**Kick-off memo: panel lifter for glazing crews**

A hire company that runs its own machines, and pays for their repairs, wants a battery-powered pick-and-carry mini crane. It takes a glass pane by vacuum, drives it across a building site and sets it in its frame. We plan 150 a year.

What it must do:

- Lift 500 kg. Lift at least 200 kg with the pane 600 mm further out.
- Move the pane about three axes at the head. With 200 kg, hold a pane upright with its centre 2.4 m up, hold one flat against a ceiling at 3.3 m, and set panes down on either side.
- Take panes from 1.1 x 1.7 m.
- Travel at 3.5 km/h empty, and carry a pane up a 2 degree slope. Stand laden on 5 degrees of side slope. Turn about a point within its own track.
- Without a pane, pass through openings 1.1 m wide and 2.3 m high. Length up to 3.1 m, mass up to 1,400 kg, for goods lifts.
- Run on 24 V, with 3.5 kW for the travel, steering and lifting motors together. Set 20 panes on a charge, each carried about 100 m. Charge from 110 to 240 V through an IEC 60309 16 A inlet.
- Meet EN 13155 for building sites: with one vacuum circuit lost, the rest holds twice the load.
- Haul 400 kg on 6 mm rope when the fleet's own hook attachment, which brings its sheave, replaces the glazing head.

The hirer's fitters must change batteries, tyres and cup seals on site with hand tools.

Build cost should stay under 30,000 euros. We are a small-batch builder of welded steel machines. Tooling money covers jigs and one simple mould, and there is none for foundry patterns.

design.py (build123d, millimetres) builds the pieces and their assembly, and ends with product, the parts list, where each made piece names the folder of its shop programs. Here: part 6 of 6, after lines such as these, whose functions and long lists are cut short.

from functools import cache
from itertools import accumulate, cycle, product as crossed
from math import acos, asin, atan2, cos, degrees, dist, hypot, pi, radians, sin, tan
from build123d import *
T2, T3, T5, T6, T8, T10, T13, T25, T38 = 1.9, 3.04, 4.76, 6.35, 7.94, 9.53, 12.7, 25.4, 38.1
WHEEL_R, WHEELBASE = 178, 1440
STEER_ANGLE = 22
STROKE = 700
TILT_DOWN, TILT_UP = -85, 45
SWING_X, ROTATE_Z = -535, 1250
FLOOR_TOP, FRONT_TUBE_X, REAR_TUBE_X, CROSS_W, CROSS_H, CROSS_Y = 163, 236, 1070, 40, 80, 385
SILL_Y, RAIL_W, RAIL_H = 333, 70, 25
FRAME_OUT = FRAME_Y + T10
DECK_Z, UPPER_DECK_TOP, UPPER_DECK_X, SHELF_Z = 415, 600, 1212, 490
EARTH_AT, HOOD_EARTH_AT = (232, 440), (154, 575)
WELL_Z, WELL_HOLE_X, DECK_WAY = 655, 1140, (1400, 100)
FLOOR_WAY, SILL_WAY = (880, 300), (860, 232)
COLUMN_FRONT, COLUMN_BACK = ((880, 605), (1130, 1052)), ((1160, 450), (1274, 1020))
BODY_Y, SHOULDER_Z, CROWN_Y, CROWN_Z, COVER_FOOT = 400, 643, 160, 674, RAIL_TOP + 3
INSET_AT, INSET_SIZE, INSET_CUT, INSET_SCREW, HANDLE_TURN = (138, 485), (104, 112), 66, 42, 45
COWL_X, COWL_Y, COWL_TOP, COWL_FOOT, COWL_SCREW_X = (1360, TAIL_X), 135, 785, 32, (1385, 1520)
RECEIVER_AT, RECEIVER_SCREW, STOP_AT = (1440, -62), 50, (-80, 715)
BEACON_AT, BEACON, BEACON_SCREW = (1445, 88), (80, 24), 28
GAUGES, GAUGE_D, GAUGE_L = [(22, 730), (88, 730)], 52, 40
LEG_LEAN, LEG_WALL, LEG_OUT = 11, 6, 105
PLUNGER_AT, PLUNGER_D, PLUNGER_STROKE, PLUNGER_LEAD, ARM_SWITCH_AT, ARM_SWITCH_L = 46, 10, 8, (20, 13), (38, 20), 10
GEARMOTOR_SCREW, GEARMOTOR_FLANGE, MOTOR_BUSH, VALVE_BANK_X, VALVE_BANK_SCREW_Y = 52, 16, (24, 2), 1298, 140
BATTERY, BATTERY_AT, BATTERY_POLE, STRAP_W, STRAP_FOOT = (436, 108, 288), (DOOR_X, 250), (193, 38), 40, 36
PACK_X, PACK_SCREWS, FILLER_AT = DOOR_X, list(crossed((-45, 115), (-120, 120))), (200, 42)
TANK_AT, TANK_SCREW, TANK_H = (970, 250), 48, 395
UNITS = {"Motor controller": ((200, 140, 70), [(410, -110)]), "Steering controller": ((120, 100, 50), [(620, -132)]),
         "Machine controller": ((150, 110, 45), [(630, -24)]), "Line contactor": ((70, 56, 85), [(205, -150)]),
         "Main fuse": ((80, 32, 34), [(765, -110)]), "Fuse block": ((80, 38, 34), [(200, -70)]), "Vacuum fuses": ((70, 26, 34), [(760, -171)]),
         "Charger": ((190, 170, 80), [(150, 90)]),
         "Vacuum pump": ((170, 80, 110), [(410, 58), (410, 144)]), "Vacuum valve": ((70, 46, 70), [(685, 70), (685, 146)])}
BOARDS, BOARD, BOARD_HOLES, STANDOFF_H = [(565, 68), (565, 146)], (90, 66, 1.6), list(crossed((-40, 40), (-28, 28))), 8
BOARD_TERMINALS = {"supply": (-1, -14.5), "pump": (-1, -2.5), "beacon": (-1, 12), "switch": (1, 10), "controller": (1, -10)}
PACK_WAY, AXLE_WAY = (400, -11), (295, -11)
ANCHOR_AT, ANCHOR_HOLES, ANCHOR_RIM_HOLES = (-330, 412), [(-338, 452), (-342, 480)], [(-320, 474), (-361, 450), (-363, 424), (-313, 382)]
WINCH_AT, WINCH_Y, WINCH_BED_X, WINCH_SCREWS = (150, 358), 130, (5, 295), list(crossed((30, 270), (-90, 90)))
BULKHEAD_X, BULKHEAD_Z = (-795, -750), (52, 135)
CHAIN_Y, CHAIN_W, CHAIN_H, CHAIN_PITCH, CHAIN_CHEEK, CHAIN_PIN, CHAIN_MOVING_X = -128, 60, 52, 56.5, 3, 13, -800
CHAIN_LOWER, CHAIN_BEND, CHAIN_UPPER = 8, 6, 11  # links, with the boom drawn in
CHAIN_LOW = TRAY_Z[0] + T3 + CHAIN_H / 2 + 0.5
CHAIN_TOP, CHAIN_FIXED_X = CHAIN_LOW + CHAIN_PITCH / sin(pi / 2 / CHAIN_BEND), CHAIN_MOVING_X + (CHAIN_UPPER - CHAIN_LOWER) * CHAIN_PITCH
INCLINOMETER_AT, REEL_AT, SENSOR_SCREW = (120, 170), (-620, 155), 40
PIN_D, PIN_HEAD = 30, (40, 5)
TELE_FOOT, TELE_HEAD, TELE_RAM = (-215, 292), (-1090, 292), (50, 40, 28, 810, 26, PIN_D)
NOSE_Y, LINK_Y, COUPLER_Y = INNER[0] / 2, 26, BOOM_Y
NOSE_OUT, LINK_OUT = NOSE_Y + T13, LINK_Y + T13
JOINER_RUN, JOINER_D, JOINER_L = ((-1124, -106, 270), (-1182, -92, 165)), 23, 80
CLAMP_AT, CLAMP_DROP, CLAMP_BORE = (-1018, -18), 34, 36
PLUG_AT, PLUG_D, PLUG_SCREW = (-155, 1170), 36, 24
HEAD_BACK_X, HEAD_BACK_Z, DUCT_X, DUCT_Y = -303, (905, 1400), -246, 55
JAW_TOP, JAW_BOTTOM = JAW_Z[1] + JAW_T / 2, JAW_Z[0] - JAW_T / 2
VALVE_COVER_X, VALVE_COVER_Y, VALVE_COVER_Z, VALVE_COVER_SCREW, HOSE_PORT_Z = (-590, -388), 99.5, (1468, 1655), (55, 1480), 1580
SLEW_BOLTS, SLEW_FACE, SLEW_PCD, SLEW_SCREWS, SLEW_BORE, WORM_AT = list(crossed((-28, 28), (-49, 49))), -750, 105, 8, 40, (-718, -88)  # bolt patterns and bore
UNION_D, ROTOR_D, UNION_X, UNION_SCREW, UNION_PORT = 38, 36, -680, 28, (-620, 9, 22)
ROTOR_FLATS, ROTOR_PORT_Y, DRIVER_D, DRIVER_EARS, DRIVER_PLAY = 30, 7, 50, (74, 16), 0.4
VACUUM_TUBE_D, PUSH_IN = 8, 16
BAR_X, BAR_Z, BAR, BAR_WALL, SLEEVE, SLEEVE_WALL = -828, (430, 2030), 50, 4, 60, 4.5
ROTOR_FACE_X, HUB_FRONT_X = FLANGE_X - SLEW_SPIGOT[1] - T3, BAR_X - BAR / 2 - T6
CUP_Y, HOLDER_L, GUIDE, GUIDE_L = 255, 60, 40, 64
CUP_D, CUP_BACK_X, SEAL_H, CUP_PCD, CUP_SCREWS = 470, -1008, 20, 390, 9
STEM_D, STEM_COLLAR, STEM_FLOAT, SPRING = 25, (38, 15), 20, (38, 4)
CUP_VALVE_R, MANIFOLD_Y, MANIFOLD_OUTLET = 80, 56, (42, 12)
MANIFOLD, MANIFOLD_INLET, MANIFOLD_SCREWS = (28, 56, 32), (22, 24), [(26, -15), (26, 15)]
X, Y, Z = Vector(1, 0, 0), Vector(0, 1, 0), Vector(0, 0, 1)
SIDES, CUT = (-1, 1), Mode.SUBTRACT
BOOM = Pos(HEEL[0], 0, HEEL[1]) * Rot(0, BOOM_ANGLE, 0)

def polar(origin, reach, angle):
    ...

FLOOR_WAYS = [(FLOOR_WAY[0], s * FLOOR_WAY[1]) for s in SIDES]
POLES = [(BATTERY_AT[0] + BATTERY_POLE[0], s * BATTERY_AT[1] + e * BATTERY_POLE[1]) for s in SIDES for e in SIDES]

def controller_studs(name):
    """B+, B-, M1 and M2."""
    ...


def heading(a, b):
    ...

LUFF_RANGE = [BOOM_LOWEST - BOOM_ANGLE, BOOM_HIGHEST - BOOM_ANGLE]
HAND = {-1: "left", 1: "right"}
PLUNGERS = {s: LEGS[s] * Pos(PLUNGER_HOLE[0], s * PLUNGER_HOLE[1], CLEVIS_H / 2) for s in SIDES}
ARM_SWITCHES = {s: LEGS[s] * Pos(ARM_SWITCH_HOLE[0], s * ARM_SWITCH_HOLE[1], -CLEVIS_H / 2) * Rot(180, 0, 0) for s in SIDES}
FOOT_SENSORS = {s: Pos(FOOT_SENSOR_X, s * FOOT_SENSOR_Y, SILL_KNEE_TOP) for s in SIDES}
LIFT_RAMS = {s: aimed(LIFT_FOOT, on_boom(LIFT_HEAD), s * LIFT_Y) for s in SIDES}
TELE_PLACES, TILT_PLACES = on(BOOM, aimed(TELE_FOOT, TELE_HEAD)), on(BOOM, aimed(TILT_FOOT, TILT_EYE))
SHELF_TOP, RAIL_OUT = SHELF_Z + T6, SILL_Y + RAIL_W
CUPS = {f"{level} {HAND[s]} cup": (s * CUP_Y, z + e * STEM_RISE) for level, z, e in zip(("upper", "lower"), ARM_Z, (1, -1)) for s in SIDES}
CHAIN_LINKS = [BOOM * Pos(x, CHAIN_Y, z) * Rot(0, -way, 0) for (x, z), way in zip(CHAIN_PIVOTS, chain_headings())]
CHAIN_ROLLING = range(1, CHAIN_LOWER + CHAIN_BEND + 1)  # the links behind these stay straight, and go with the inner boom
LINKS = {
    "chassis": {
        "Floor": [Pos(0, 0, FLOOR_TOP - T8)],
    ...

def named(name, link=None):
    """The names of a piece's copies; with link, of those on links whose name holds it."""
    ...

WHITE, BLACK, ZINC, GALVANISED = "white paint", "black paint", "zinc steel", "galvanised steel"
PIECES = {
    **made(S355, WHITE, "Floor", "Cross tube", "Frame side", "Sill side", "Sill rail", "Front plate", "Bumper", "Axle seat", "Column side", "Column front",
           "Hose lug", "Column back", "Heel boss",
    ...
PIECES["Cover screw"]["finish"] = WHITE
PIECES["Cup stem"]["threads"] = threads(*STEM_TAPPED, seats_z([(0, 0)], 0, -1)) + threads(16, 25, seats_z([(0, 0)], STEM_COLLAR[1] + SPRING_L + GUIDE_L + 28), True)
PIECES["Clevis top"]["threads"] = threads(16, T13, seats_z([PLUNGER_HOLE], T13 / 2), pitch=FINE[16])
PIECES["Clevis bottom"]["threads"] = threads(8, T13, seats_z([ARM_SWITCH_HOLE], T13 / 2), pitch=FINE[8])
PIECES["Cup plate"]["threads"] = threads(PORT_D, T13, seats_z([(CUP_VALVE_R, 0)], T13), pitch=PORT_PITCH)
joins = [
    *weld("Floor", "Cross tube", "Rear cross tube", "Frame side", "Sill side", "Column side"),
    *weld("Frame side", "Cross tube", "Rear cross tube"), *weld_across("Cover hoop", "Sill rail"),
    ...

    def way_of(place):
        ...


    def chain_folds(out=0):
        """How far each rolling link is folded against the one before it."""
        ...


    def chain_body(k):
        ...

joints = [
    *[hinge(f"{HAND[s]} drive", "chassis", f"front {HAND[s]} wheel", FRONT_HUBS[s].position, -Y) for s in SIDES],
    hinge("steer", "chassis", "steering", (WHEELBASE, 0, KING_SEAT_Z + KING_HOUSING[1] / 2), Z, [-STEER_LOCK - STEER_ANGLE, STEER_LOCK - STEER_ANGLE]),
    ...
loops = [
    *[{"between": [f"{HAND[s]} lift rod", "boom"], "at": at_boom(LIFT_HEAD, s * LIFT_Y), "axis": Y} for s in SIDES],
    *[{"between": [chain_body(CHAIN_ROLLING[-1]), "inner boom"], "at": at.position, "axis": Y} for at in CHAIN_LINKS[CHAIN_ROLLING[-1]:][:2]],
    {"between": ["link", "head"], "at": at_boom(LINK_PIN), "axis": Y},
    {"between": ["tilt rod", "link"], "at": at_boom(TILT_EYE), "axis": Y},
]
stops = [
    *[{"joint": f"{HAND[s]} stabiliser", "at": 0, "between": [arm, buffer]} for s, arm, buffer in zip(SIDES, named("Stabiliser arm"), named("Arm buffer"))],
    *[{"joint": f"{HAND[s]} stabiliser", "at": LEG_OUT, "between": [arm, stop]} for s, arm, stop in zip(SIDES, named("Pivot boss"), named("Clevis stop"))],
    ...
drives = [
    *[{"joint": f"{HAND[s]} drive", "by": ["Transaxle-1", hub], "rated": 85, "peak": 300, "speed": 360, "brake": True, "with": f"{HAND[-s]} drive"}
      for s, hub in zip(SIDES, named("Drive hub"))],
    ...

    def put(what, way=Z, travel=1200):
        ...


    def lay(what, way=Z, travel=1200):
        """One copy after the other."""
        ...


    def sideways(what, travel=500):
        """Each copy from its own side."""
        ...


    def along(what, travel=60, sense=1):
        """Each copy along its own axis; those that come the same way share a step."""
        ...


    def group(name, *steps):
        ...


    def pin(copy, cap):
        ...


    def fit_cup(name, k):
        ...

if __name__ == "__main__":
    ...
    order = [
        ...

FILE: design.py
        *group("head", put("Head side-1"), put("Head back", Y), put("Head side-2", Y), put("Head tie", Y), put("Hose duct", X),
               group("actuator", put(["Swing shaft-1", "Swing housing-1", "Swing sensor-1"]), along("Swing jaw"), along("Swing screw")), put("@actuator", -X, 300), along("Jaw bolt"),
               sideways("Hook plate"), along("Hook washer"), along("Hook bolt"), along("Hook nut", 26),
               put("Oil tube", -Z, 60), put("Swing valve", -Z, 150), put("Head valves", Z, 150), along("Valve screw"),
               group("valve cover", put("Valve cover-1"), put("Valve cover-2", X), put("Valve cover top")), put("@valve cover", Z, 200), along("Valve cover screw"),
               group("rotator", put("Rotator block"), put(["Slew housing-1", "Slew ring-1", "Slew encoder-1"], -X, 100), along("Slew screw", 80),
                     put(["Union stator-1", "Union rotor-1"], X, 180), along("Union screw", 20), put("Rotor flange", -X, 50), along("Flange screw"),
                     along("Union driver", 20)),
               put("Rotator strap-1", -Y), put("@rotator", -X, 200), put("Rotator strap-2", Y), along("Block bolt"), along("Strap bolt"),
               along("Block dowel"), along("Strap dowel")),
        *put("@head", -X, 400), *pin("Head pin-1", 9), *pin("Head pin-2", 10),
        *group("cup frame", put("Frame bar"), lay(named("Arm socket")[::2], -Y), lay(named("Arm socket")[1::2], Y), put("Frame back plate", X),
               put("Frame front plate", -X), along("Hose sleeve", 80, -1)),
        # Both vacuum tubes are pushed into the union's rotor, and the frame slides on over them; their free ends are then pushed into the manifolds
        *put("@cup frame", -X, 200), *along("Frame bolt", 30), *along("Vacuum manifold"), *along("Manifold screw"),
        *[step for k, e in enumerate((1, -1)) for step in group(f"cross arm {k + 1}", put(named("Arm sleeve")[k]), along(named("Cross arm")[2 * k:2 * k + 2]))
          + put(f"@cross arm {k + 1}", Z * e, 400) + along(named("Lock bolt")[k], 90) + along(named("Lock nut")[k])],
        *[step for k, name in enumerate(CUPS, 1) for step in fit_cup(name, k)],
    ]

    # ------------------------------------------------------------ cables and hoses

    def laid(link, points, r, frame=Location()):
        """Points and directions along a run on one link, with its corners rounded to r, or as far as there is room."""
        points = [(frame * Pos(p)).position for p in points]
        legs = [b - a for a, b in zip(points, points[1:])]
        through = [(points[0], legs[0])]
        for k, (corner, come, go) in enumerate(zip(points[1:], legs, legs[1:])):
            room = min(come.length / (1 + (k > 0)), go.length / (1 + (k < len(legs) - 2)))
            cut = min(r * tan(radians(come.get_angle(go)) / 2), room)
            through += [(corner - come.normalized() * cut, come), (corner + go.normalized() * cut, go)]
        through.append((points[-1], legs[-1]))
        return [[link, p, way.normalized()] for (p, way), (before, _) in zip(through, [(None, None)] + through) if before is None or (p - before).length > 1]

    def cable(d, finish, *runs, r=0):
        """Each run is (link, points) or (link, points, frame); between two runs the cable hangs free."""
        return {"d": d, "finish": finish, "through": [p for link, points, *frame in runs for p in laid(link, points, r or 3.6 * d, *frame)]}

    def wire(d, finish, *points):
        return cable(d, finish, ("chassis", points))

    def arch(d, finish, a, b, z, *between):
        """Up from one terminal to the height z, across, and down on another."""
        return wire(d, finish, a, (*a[:2], z), *[(*p, z)[:3] for p in between], (*b[:2], z), b)

    def terminal(name, x, y=0, k=0, below=0):
        (_, _, height), places = UNITS[name]
        return places[k][0] + x, places[k][1] + y, SHELF_TOP + height - below

    def spiral(link, foot, aim, pitch, turns):
        """The turns of a spiral hose, which stretches to three times its length; they come from the side of aim, open out into straight tails and end at foot."""
        r, tail = 17.5, 45
        axis = Plane(origin=foot, z_dir=aim - foot, x_dir=Y.cross(aim - foot))

        def at(turn):
            first, last = max(0, 1 - turn) ** 2, max(0, turn + 1 - turns) ** 2
            return axis.from_local_coords((*polar((0, 0), r * (1 - first - last) ** 2, 360 * turn), pitch * turn + tail * (1 - first + last)))

        return [[link, at(k / 4), (at(k / 4 - 0.001) - at(k / 4 + 0.001)).normalized()] for k in range(4 * turns, -1, -1)]

    def to_cup(name, finish):
        """From its circuit's manifold, blue on the left and red on the right, to a cup's valve."""
        y, z = CUPS[name]
        s, e = (1 if y > 0 else -1), (1 if z > ROTATE_Z else -1)
        pitch, turns, aim = (34, 6, 120) if e > 0 else (26, 10, 60)
        manifold = Vector(HUB_FRONT_X - MANIFOLD_OUTLET[1], -e * s * MANIFOLD_Y, ROTATE_Z + e * MANIFOLD_OUTLET[0])
        valve, past = Vector(CUP_BACK_X + 52, y, z - e * (CUP_VALVE_R + 28)), -16 * (finish == RED)  # the upper two cross
        turned = spiral("cup frame", valve + Vector(4, -s * 10, -e * 30), manifold + Vector(past, 0, e * aim), pitch, turns)
        return {"d": 5, "finish": finish, "through": [["cup frame", manifold, Z * e], *turned, [name, valve, Z * e]]}

    def up_column(finish, k, z, y, port, turn, turns, *points):
        """From a vacuum valve up the column, out of its front in a spiral, and along under the boom."""
        outlet, (x, top) = terminal("Vacuum valve", 35, -12, k, 46), polar(COLUMN_FRONT[0], port, heading(*COLUMN_FRONT))
        start = laid("chassis", [outlet, (750, *outlet[1:]), (750, outlet[1], z), (830, y, z), (955, y, z), (x + 36, y, top - 100), (x + 20, y, top - 55)], 20)
        aim, rest = start[-1][1], [(BOOM * Pos(p)).position for p in ((turn, y, 54), *points)]
        foot = rest[0] + (aim - rest[0]).normalized() * 26
        return {"d": 5, "finish": finish, "through": start + spiral("boom", foot, aim, 26, turns)[:-1] + laid("boom", [foot, *rest], 20)}

    HOSE, RED, BLUE, SWEEP = "black rubber", "red plastic", "blue plastic", 500
    LEFT_MINUS, LEFT_PLUS, RIGHT_MINUS, RIGHT_PLUS = [(*POLES[k], FLOOR_TOP + BATTERY[2] + 10) for k in (1, 0, 3, 2)]
    FUSE, CONTACTOR = [terminal("Main fuse", e * 30) for e in (1, -1)], [terminal("Line contactor", e * 20) for e in SIDES]
    STEERING_FUSE, CONTROL_FUSE, CHARGER_FUSE = [[terminal("Fuse block", e * 30, y) for e in SIDES] for y in (-12, 0, 12)]
    VACUUM_FUSES = [[terminal("Vacuum fuses", e * 25, y) for e in (1, -1)] for y in (6, -6)]
    COIL = [terminal("Line contactor", e * 8, 20, below=15) for e in SIDES]
    TRACTION, STEERING = [[terminal(name, *p) for p in controller_studs(name) + [(25 - UNITS[name][0][0] / 2, y) for y in (-18, 18)]]
                          for name in ("Motor controller", "Steering controller")]
    PORT_X, PORT_Z = VALVE_BANK_X - 61, UPPER_DECK_TOP + 40
    DUCT_MID, UNDER_TRAY, BULKHEAD_REAR = (HEAD_BACK_X + DUCT_X) / 2, 64, BULKHEAD_X[1] - 6
    CLAMPED_Y, CLAMPED_Z = -NOSE_OUT - CLAMP_BORE / 2 - 2, CLAMP_AT[1] - CLAMP_DROP

    def socket(x, y):
        return terminal("Machine controller", x, y)

    def on_board(k, name, pole=0):
        """The mouth of a screw terminal at one end of a vacuum board, and a point in front of it."""
        (x, y), (end, across) = BOARDS[k], BOARD_TERMINALS[name]
        return [(x + end * (BOARD[0] / 2 + out), y + across + pole, SHELF_TOP + STANDOFF_H + 6) for out in (-1, 15)]

    def from_board(d, finish, start, b, z):
        return wire(d, finish, *start, (*start[-1][:2], z), (*b[:2], z), b)

    def to_isolator(a, e, z, *between):
        x, y, low = INSET_AT[0] + e * 17, 150 - BODY_Y, INSET_AT[1]
        return wire(11, RED, a, (*a[:2], z), *between, (x, y, 580), (x, y, low), (x, 75 - BODY_Y, low))

    def to_rear(d, start, z, s, offset, *points, finish=HOSE):
        """From a terminal past the column, under the upper deck and up into the cowl."""
        x, y, low = DECK_WAY[0] + offset[0], s * DECK_WAY[1] + offset[1], 545 - offset[0]
        lane = y - s * 24
        return wire(d, finish, *start, (*start[-1][:2], z), (830, lane, z), (930, lane, low), (1250, lane, low), (x, y, low), (x, y, points[0][2]), *points)

    def down(way, d, finish, a, z, offset, *points):
        """From a terminal down through a grommet in the shelf."""
        x, y = way[0] + offset[0], way[1] + offset[1]
        return wire(d, finish, a, (*a[:2], z), (x, y, z), (x, y, 430), *(points or [(x, y, FLOOR_TOP + 195)]))

    def from_stabiliser(s):
        """The leads of the arm's switch, up through the floor; of the plunger's sensor, in through the sill; and of the foot's sensor."""
        def to_controller(x, z, *points):
            b = socket(x, s * 31)
            return wire(4, HOSE, *points, (*points[-1][:2], z), (845, s * 205, z), (*b[:2], z), b)

        tip, below = [(ARM_SWITCHES[s] * Pos(0, 0, ARM_SWITCH_L + z)).position for z in (0, 16)]
        plug, ahead = [(PLUNGERS[s] * Pos(-PLUNGER_LEAD[0] - x, 0, PLUNGER_LEAD[1])).position for x in (0, 40)]
        (x, z), sensor = SILL_WAY, (FOOT_SENSORS[s] * Pos(0, 0, 14)).position
        return [to_controller(45, 590, tip, below, (*FLOOR_WAYS[s > 0], below.Z)),
                to_controller(53, 584, plug, ahead, (x, s * (RAIL_OUT - 15), z), (x, s * (SILL_Y - 28), z)),
                to_controller(37, 596, tuple(sensor))]

    def over_heel(d, y, lean, *points, start=None):
        """From the valve bank, in a loose loop behind the heel, to the boom."""
        return cable(d, HOSE, ("chassis", [*(start or [(PORT_X, y, PORT_Z)]), (PORT_X, y, 695), (1308, y + lean, 753)]), ("boom", points, BOOM), r=0 if start else SWEEP)

    def to_well(a, z, y):
        """From a terminal past the column and up through a well plate."""
        return [a, (*a[:2], z), (800, y, z), (930, y, 590), (WELL_HOLE_X, y, 590), (WELL_HOLE_X, y, 695)]

    def through_chain(d, y, *runs):
        """From the bulkhead through every link."""
        middles = [[chain_body(k), (at * Pos(CHAIN_PITCH / 2, y - CHAIN_Y, 0)).position, way_of(at * Rot(0, 90, 0))] for k, at in enumerate(CHAIN_LINKS)]
        start, rest = laid("boom", [(BULKHEAD_X[1], y, CHAIN_LOW), (CHAIN_FIXED_X, y, CHAIN_LOW)], 0, BOOM), cable(d, HOSE, *runs, r=110)
        return {**rest, "through": start + middles + rest["through"]}

    def into_head(d, finish, y, dx, dz, *runs):
        """From the coupling up the duct and over into the valve cover."""
        (x, z), back = PLUG_AT, DUCT_MID + dx
        return cable(d, finish, ("head", [(x + dx, -COUPLER_Y, z + dz), (x + dx, y, z + dz), (back, y, z + dz), (back, y, 1410), (back - 35, y, 1535),
                                          *runs[0]]), *runs[1:])

    # 24 V from two 12 V 120 Ah batteries in series, through the 250 A fuse and the isolator. The charger (25 A, 30 A fuse) feeds in ahead of the isolator;
    #   the mains earth goes to the charger's case, and to screws of its own on frame and hood.
    #   Switched rail, behind the line contactor: traction controller (210 A at the peak torque) > drive motor, its brake and encoder; 30 A fuse >
    #   steering controller > steering motor, its brake and encoder; power pack (120 A), whose start contactor the machine controller closes only
    #   while the machine stands. So the rail carries 240 A at most.
    #   Control rail, 10 A fuse: machine controller. The stop button lies in series with the line contactor's coil, and its second channel is read by
    #   the controller: it drops all drives and sets the brakes, and the vacuum stays on. The charger's inhibit contact, open while it has mains, and the
    #   inlet's flap switch, open while a plug is in, lie in the same loop: nothing drives while the machine is plugged in.
    #   Machine controller > six valve sections, the release valves, a pressure transducer on each lift cylinder, each stabiliser's arm switch, plunger
    #   sensor and foot sensor, both vacuum boards; on CAN: both motor controllers, the receiver, the boom's inclinometer and length reel, and the head's
    #   module (swing and rotate valves, swing sensor, slewing encoder, inclinometer).
    #   Vacuum rails, two, straight from the battery through a 7.5 A fuse each: a board > its pump (2.1 A). The pump tops up from -65 kPa. A board's SAFE
    #   line is fed through one of two contacts and nothing else: the switch's, closed beyond -60 kPa, or the valve's own, closed while it stands released.
    #   So a lost vacuum, a broken lead or a dead supply lets it fall; the sounder on the cowl then flashes and sounds, from its own cell if need be, and the
    #   controller allows only lowering. The controller also reads each -60 kPa contact, and lifts a pane only with both closed. Each circuit has a gauge.
    # A sleeve that holds a pair of hoses, or hoses and leads, is drawn as one line, and the ties and clips that hold the lines every 300 mm are left out
    cables = [
        # Batteries, fuse, isolator, line contactor and motor controllers, 35 and 6 mm2
        arch(11, RED, LEFT_PLUS, FUSE[0], 572, (812, -215)), arch(11, HOSE, LEFT_MINUS, RIGHT_PLUS, 612),
        to_isolator(FUSE[1], 1, 582, (660, -225, 610), (300, -250, 610)), to_isolator(CONTACTOR[0], -1, 620),
        arch(11, RED, CONTACTOR[1], TRACTION[0], 622), arch(5, RED, CONTACTOR[1], STEERING_FUSE[1], 603), arch(5, RED, STEERING_FUSE[0], STEERING[0], 592),
        arch(11, HOSE, RIGHT_MINUS, TRACTION[1], 626), arch(5, HOSE, TRACTION[1], STEERING[1], 586),
        # Power pack: plus, minus and its start coil
        down(PACK_WAY, 11, RED, CONTACTOR[1], 636, (-8, -5)),
        down(PACK_WAY, 11, HOSE, TRACTION[1], 620, (8, -5), (PACK_X - 120, 0, 385), (PACK_X - 120, 0, FLOOR_TOP + 163)),
        down(PACK_WAY, 5, HOSE, socket(-45, 25), 570, (0, 10)),
        # Drive motor and steering motor, each with a lead for brake and encoder
        *[down(AXLE_WAY, d, HOSE, TRACTION[k], z, offset, (200, y, 343), (90, y, 343))
          for d, k, z, offset, y in ((11, 2, 604, (-8, -5), -108), (11, 3, 604, (8, -5), -92), (6, 5, 590, (0, 10), -76))],
        to_rear(9, [STEERING[2]], 598, 1, (0, -8), (WHEELBASE - 20, 62, 716)),
        to_rear(6, [STEERING[5]], 572, 1, (9, -1), (WHEELBASE + 10, 104, 712), (WHEELBASE + 10, 72, 712)),
        # Radio receiver; then from the controller through the stop button, the line contactor's coil, the charger's contact and the flap switch, and back
        to_rear(6, [socket(45, -16)], 580, -1, (0, 8), (*RECEIVER_AT, 745), (*RECEIVER_AT, COWL_TOP)),
        *[to_rear(5, [a], z, -1, (e * 6, -4), (1470, STOP_AT[0] + e * 5, STOP_AT[1]), (COWL_X[1] - 45, STOP_AT[0] + e * 5, STOP_AT[1]))
          for a, z, e in ((socket(45, -24), 570, 1), (COIL[0], 648, -1))],
        arch(4, HOSE, COIL[1], terminal("Charger", -5, -77), 604), arch(4, HOSE, terminal("Charger", 45, -77), socket(-45, 12), 612),
        wire(5, HOSE, *[(INSET_AT[0] - 16, y, z) for y, z in ((BODY_Y - 55, INSET_AT[1]), (290, INSET_AT[1]), (235, 540))], terminal("Charger", -28, 85, below=36.35)),
        # Mains to the charger, earth to frame and hood, and the charger's output
        wire(8, HOSE, *[(INSET_AT[0], y, z) for y, z in ((BODY_Y - 55, INSET_AT[1]), (290, INSET_AT[1]), (235, 540))], terminal("Charger", -12, 85, below=36.35)),
        wire(4, "green plastic", (INSET_AT[0] + 16, BODY_Y - 55, INSET_AT[1]), (INSET_AT[0] + 16, 280, INSET_AT[1]), (EARTH_AT[0], 215, 481),
             (EARTH_AT[0], FRAME_OUT + 3, 481), (EARTH_AT[0], FRAME_OUT + 3, EARTH_AT[1] + 24)),
        wire(4, "green plastic", *[(HOOD_EARTH_AT[0], y, z)
                                   for y, z in ((BODY_Y - 55, 498), (320, 498), (320, 530), (BODY_Y - T2 - 3, 530), (BODY_Y - T2 - 3, HOOD_EARTH_AT[1] - 24))]),
        arch(5, RED, terminal("Charger", 20, -77), CHARGER_FUSE[0], 596), arch(5, RED, CHARGER_FUSE[1], FUSE[1], 580),
        arch(5, HOSE, terminal("Charger", 70, -77), TRACTION[1], 615),
        # Machine controller: supply, CAN to both motor controllers, the stabilisers' sensors and valve bank
        arch(4, RED, CONTACTOR[0], CONTROL_FUSE[0], 598), arch(4, RED, CONTROL_FUSE[1], socket(-45, 0), 574), arch(4, HOSE, STEERING[1], socket(0, -28), 564),
        arch(5, HOSE, socket(-45, -28), STEERING[4], 566), arch(5, HOSE, socket(-45, -14), TRACTION[4], 586),
        *[lead for s in SIDES for lead in from_stabiliser(s)], wire(10, HOSE, *to_well(socket(45, -6), 630, -98), (PORT_X + 15, -100, 695)),
        # Each vacuum circuit: its board's supply, pump, contacts, controller and sounder; the release valve; the tube to its gauge
        *[line for k in (0, 1) for line in (
            arch(3, RED, FUSE[0], VACUUM_FUSES[k][0], 545 + 5 * k), from_board(3, RED, on_board(k, "supply", 2.5), VACUUM_FUSES[k][1], 556 + 4 * k),
            from_board(3, HOSE, on_board(k, "supply", -2.5), RIGHT_MINUS, 576 + 4 * k),
            from_board(4, HOSE, on_board(k, "pump"), terminal("Vacuum pump", 60, -20, k, 14), 610),
            from_board(4, HOSE, on_board(k, "switch"), terminal("Vacuum valve", 18, 0, k), 586),
            from_board(4, HOSE, on_board(k, "controller"), socket(0, 28 - 12 * k), 560 + 8 * k),
            to_rear(4, on_board(k, "beacon"), 638, 1, (7 * k - 2, 9), (BEACON_AT[0], BEACON_AT[1] + 8 * k - 4, 762), (BEACON_AT[0], BEACON_AT[1] + 8 * k - 4, COWL_TOP)),
            arch(4, HOSE, socket(45, 22 - 8 * k), terminal("Vacuum valve", -15, 0, k), 604 + 6 * k),
            to_rear(4, [terminal("Vacuum valve", x, 0, k, 58) for x in (35, 80)], 552 + 8 * k, 1, (-9, 7 * k - 2), (1475, 98, 746 - 16 * k),
                    (COWL_X[1] - GAUGE_L - 14, *GAUGES[k]), (COWL_X[1] - GAUGE_L, *GAUGES[k]), finish=(BLUE, RED)[k]))],
        # Oil: pressure and return between power pack and valve bank
        *[wire(14, HOSE, (PACK_X - 40, y - 85, FLOOR_TOP + 170), (PACK_X - 40, y - 85, 425), (800, y - 20, 425), (930, y, 480), (WELL_HOLE_X, y, 480),
               (WELL_HOLE_X, y, 690), (PORT_X + 15, y - 8, 690)) for y in (102, 122)],
        # Lift cylinders' hose pairs, with slack for the lowest boom, and the leads of their pressure transducers, whose readings the limiter adds
        *[cable(16, HOSE, ("chassis", [(PORT_X, s * 82, PORT_Z), (PORT_X, s * 76, 750), (1160, s * 80, 795)]),
                (f"{HAND[s]} lift barrel", [(70, 0, 70), (52, 0, 130), (50, 0, 190)], LIFT_RAMS[s][0]), r=SWEEP) for s in SIDES],
        *[cable(14, HOSE, (f"{HAND[s]} lift barrel", [(45, 0, 290), (45, 0, 548)], LIFT_RAMS[s][0])) for s in SIDES],
        *[cable(5, HOSE, ("chassis", [*to_well(socket(0, s * 6), 644, y), (WELL_HOLE_X + 20, y + s * 5, 715)]),
                (f"{HAND[s]} lift barrel", [(66, -14, 100), (64, -14, 190)], LIFT_RAMS[s][0])) for s, y in zip(SIDES, (-125, 88))],
        # Sleeved hoses round the heel: to the chain, to the winch and to the telescope cylinder
        over_heel(24, -140, 0, (82, -140, 48), (56, -140, UNDER_TRAY), (-60, -146, UNDER_TRAY), (-600, -146, UNDER_TRAY), (BULKHEAD_REAR, -142, UNDER_TRAY)),
        over_heel(24, -146, -20, (82, -181, 68), (40, -185, 112), (-25, -200, 225), (-30, -225, 360), (25, -250, 450), (85, -258, 474), (WINCH_AT[0] - 35, -258, 476)),
        over_heel(18, -127, -3, (85, -100, 90), (50, -88, 135), (-40, -82, 205), (-80, -66, 258), (-135, -42, 260), (TELE_FOOT[0] - 165, -42, 260)),
        # CAN and 24 V round the heel: to the chain for the head, and to the boom's sensors
        over_heel(7, -138, -8, (70, -125, 30), (45, -128, 44), (-620, -134, 46), (BULKHEAD_REAR, -134, 56), start=to_well(socket(0, -18), 636, -134)),
        over_heel(6, 138, 0, (INCLINOMETER_AT[0] + 45, 92, 120), (INCLINOMETER_AT[0], 84, INCLINOMETER_AT[1] - 25), start=to_well(socket(45, 6), 652, 136)),
        cable(6, HOSE, ("boom", [(INCLINOMETER_AT[0] - 28, 86, INCLINOMETER_AT[1] + 15), (-300, 82, 185), (REEL_AT[0] + 56, 72, REEL_AT[1] + 21)], BOOM)),
        # Through the chain and round the nose: to the head's coupling and to the tilt cylinder
        through_chain(26, CHAIN_Y - 10, ("inner boom", [(CHAIN_MOVING_X - 60, CHAIN_Y - 10, CHAIN_TOP), (-1116, CHAIN_Y - 8, 333), (-1168, -119, 225),
                                                        (-1226, -108, 110), (-1218, -108, -10)], BOOM),
                      ("head", [(-70, -110, 1114), (PLUG_AT[0] + 14, -110, 1112)])),
        through_chain(18, CHAIN_Y + 14, ("inner boom", [(CHAIN_MOVING_X - 60, CHAIN_Y + 14, CHAIN_TOP), (-1116, CHAIN_Y + 13, 331), *JOINER_RUN,
                                                        (-1208, -84, 100), (-1205, -86, -36), (-1080, CLAMPED_Y, CLAMPED_Z), (-975, CLAMPED_Y, CLAMPED_Z)], BOOM),
                      ("tilt barrel", [(-52, -32, 350), (-52, -12, 300)], TILT_PLACES[0])),
        cable(JOINER_D, ZINC, ("inner boom", [(a + b + (b - a).normalized() * z) / 2 for a, b in [map(Vector, JOINER_RUN)] for z in (-JOINER_L, JOINER_L)], BOOM)),  # its joiner
        # In the head: pressure, return and CAN to its valves; from there to the swing actuator and the slewing motor
        *[into_head(10, HOSE, y, dx, dz, [(-350, y, HOSE_PORT_Z), (-405, y, HOSE_PORT_Z)]) for y, dx, dz in ((-20, -8, 8), (-8, 8, 8), (4, 0, -10))],
        *[cable(14, HOSE, ("head", [(-405, y, 1562), (-335, y, 1562), (DUCT_MID - 12, y, 1430), (DUCT_MID - 12, y, 890), *loop])) for y, loop in
          ((-40, [(-290, -40, 790), (-360, -40, 750), (-442, -40, 790)]), (40, [(-330, 40, 800), (-442, 40, 810)]))],
        cable(5, HOSE, ("head", [(-405, -30, 1562), (-360, -30, 1562), (-360, 0, 1408), (SWING_X + 84, 0, 1408)])),
        # The lines that cross the swing axis hang in free loops of 480 and more, bowed out sideways; the way round the jaw at either stop is 400 at most
        *[cable(13, HOSE, ("head", [(-578, y, HOSE_PORT_Z), (x + 85, y, HOSE_PORT_Z), (x + 75, 125, HOSE_PORT_Z)]),
                ("swing", [(x + 25, 135, 1428), (x, 0, 1428), (x, WORM_AT[1] + 32, 1428)])) for y, x in ((-22, -707), (-38, -724))],
        cable(5, HOSE, ("head", [(-428, 44, JAW_TOP + 150), (-428, 44, 1618), (-560, 44, 1603), (-612, 44, 1603), (-630, 140, 1600)]),
              ("swing", [(WORM_AT[0], 160, 1400), (WORM_AT[0], 95, 1380), (WORM_AT[0], 95, ROTATE_Z + 18)])),
        # Vacuum, two circuits: pump > non-return valve and tank > release valve with switch > rotary union > a diagonal pair of cups
        *[wire(8, finish, port, (*port[:2], 652), (820, s * TANK_AT[1], 630), (TANK_AT[0], s * TANK_AT[1], 630), (TANK_AT[0], s * TANK_AT[1], FLOOR_TOP + TANK_H))
          for s, finish, port in zip(SIDES, (BLUE, RED), [terminal("Vacuum pump", 60, 20, k) for k in (0, 1)])],
        *[wire(8, finish, (TANK_AT[0] - 50, s * TANK_AT[1], z), (840, s * TANK_AT[1], z), (840, y, z), (x, y, z))
          for s, finish, (x, y, z) in zip(SIDES, (BLUE, RED), [terminal("Vacuum valve", 35, 12, k, 46) for k in (0, 1)])],
        up_column(BLUE, 0, 574, 14, 452, -184, 2, (-375, 14, 54), (-470, -102, 52), (-570, -102, UNDER_TRAY), (BULKHEAD_REAR, -108, UNDER_TRAY)),
        up_column(RED, 1, 586, -14, 412, -236, 4, (-350, -14, 54), (-440, -124, 54), (-540, -124, UNDER_TRAY), (BULKHEAD_REAR, -124, UNDER_TRAY)),
        *[into_head(8, HOSE, y, dx, 0, [(-350, y, 1603), (-635 + dx, y, 1603), (-645 + dx, 100, 1600)],
                    ("swing", [(-690 + dx, 100, 1420), (-680 + dx, s * UNION_PORT[1], 1395), (UNION_PORT[0], s * UNION_PORT[1], 1345),
                               (UNION_PORT[0], s * UNION_PORT[1], ROTATE_Z + UNION_PORT[2])])) for y, dx, s in ((16, -10, -1), (26, 10, 1))],
        *[cable(VACUUM_TUBE_D, finish, ("cup frame", [(ROTOR_FACE_X, s * ROTOR_PORT_Y, ROTATE_Z), (x, s * ROTOR_PORT_Y, ROTATE_Z), (x, s * y, ROTATE_Z)]), r=MANIFOLD_INLET[1])
          for x, y in [(HUB_FRONT_X - MANIFOLD_INLET[1], MANIFOLD_Y - MANIFOLD_INLET[0])] for s, finish in zip(SIDES, (BLUE, RED))],
        *[to_cup(name, finish) for name, finish in zip(CUPS, (RED, BLUE, BLUE, RED))],
        # The length reel's wire, 457 out with the boom in and 1,153 at full stroke, and the winch rope in its parking socket
        cable(1.5, "steel", ("boom", [(REEL_AT[0], 75, REEL_AT[1] + 60), (REEL_AT[0] - 50, 73.5, REEL_AT[1] + 68)], BOOM),
              ("inner boom", [(TELE_HEAD[0] + 70, 63, TELE_HEAD[1] - 7), (TELE_HEAD[0] + PIN_HEAD[0] / 2, NOSE_OUT + 4, TELE_HEAD[1])], BOOM)),
        cable(6, "steel", ("boom", [(ANCHOR_AT[0] + 175, 52, ANCHOR_AT[1] + 2), (WINCH_AT[0] - 8, -85, WINCH_AT[1] + 81)], BOOM)),
    ]

    def both(joint, value):
        return {f"{HAND[s]} {joint}": value for s in SIDES}

    def run_out(out):
        folds = {f"chain {k}": fold - chain_folds()[k] for k, fold in chain_folds(out).items() if k not in (CHAIN_BEND - 1, *CHAIN_ROLLING[-2:])}
        return {"move": {"telescope": out, "luff": 0, "tilt": 0, **folds}, "seconds": 0.05, "steady": True}

    CUP_FACE = (CUP_BACK_X - T13 - SEAL_H, 0, ROTATE_Z)
    product = {
        "name": "Vacuum glass panel lifter 500 kg",
        "yearly": 150,
        "pieces": PIECES,
        "bodies": {link: [copy for name in pieces for copy in named(name, link)] for link, pieces in LINKS.items()},
        "joins": joins,
        "joints": joints,
        "loops": loops,
        "stops": stops,
        "springs": [{"copy": named("Cup spring", name)[0], "from": ["cup frame", (BAR_X - GUIDE_L / 2, *p)], "to": [name, (CUP_BACK_X + STEM_COLLAR[1], *p)]}
                    for name, p in CUPS.items()],
        "drives": drives,
        # Both straps are bolted to their block, the small dowels' holes are drilled and reamed through strap and block at once, and the three stay a marked set
        "tolerances": {"together": [["Rotator strap", "Rotator block"]]},
        # 500 kg with the boom drawn in; the limiter keeps under 75% of tipping, 345 kg half out and 230 kg fully out
        # Laden, with the stabilisers folded, it also keeps the boom under 20 degrees and the swing within 30; up to 250 kg it allows the full swing with the
        #   steering within 45. So the machine stands on 7.5 degrees of side slope (empty, in any pose, on 6). All else needs, on both sides, the arm at its
        #   stop, its plunger in and load on its foot: 16 degrees
        # Laden, it travels at 1 km/h on slopes to 3 degrees, and motor and brake slow it with 140 Nm a wheel at most; the brake's second stage sets once it
        #   stands, and holds it on 12 degrees. The rear wheels would lift at 260 Nm drawn in, 200 half out and 179 fully out, with those three loads at any
        #   boom angle; a pose in which they would lift under 175 Nm locks the drive
        "tools": [{"on": "Frame bar-1", "at": CUP_FACE, "payload_kg": 500}],
        # Four cups of 460 at -70 kPa pull 46 kN, and hold 28 kN along the glass. At the alarm's -60 kPa one circuit alone holds 12 kN while the pane is set
        #   down: the twofold load of EN 13155 is 9.8 kN, so friction may fall from 0.6 to 0.5
        "carries": [{"on": named("Cup plate"), "newtons": 4900}],
        "rolls": {"along": [-1, 0, 0], "wheels": [[joint.format(HAND[s]), tyre]
                                                  for joint, tyres in (("{} drive", "Lugged tyre"), ("rear {} wheel", "Turf tyre"))
                                                  for s, tyre in zip(SIDES, named(tyres))]},
        "cables": cables,
        "order": order,
        "show": [
            {"move": {"steer": -STEER_ANGLE}, "seconds": 0.4},
            {"move": {"roll": 400}, "seconds": 0.7},
            {"move": {**both("latch", 130), **both("index", PLUNGER_STROKE)}, "seconds": 0.2},
            {"move": {**both("stabiliser", LEG_OUT), "rotate": 90}, "seconds": 0.7},
            {"move": {**both("index", 0), **both("foot", 5.5 * 360)}, "seconds": 0.3},
            *[run_out(STROKE * k / 20) for k in range(1, 21)],
            {"move": {"luff": -90 - TILT_DOWN, "tilt": TILT_DOWN}, "seconds": 1.1},
            {"move": {"luff": 25, "tilt": -25}, "seconds": 1.1},
            {"move": {"swing": 45, "rotate": 180}, "seconds": 0.7},
            {"move": {"swing": 0, "luff": LUFF_RANGE[1], "tilt": 90 - LUFF_RANGE[1]}, "seconds": 1.2},
        ],
        "spec": {"grams": 1_145_000, "size": [2730, 980, 2030], "volts": 24, "watts": 3500},
    }
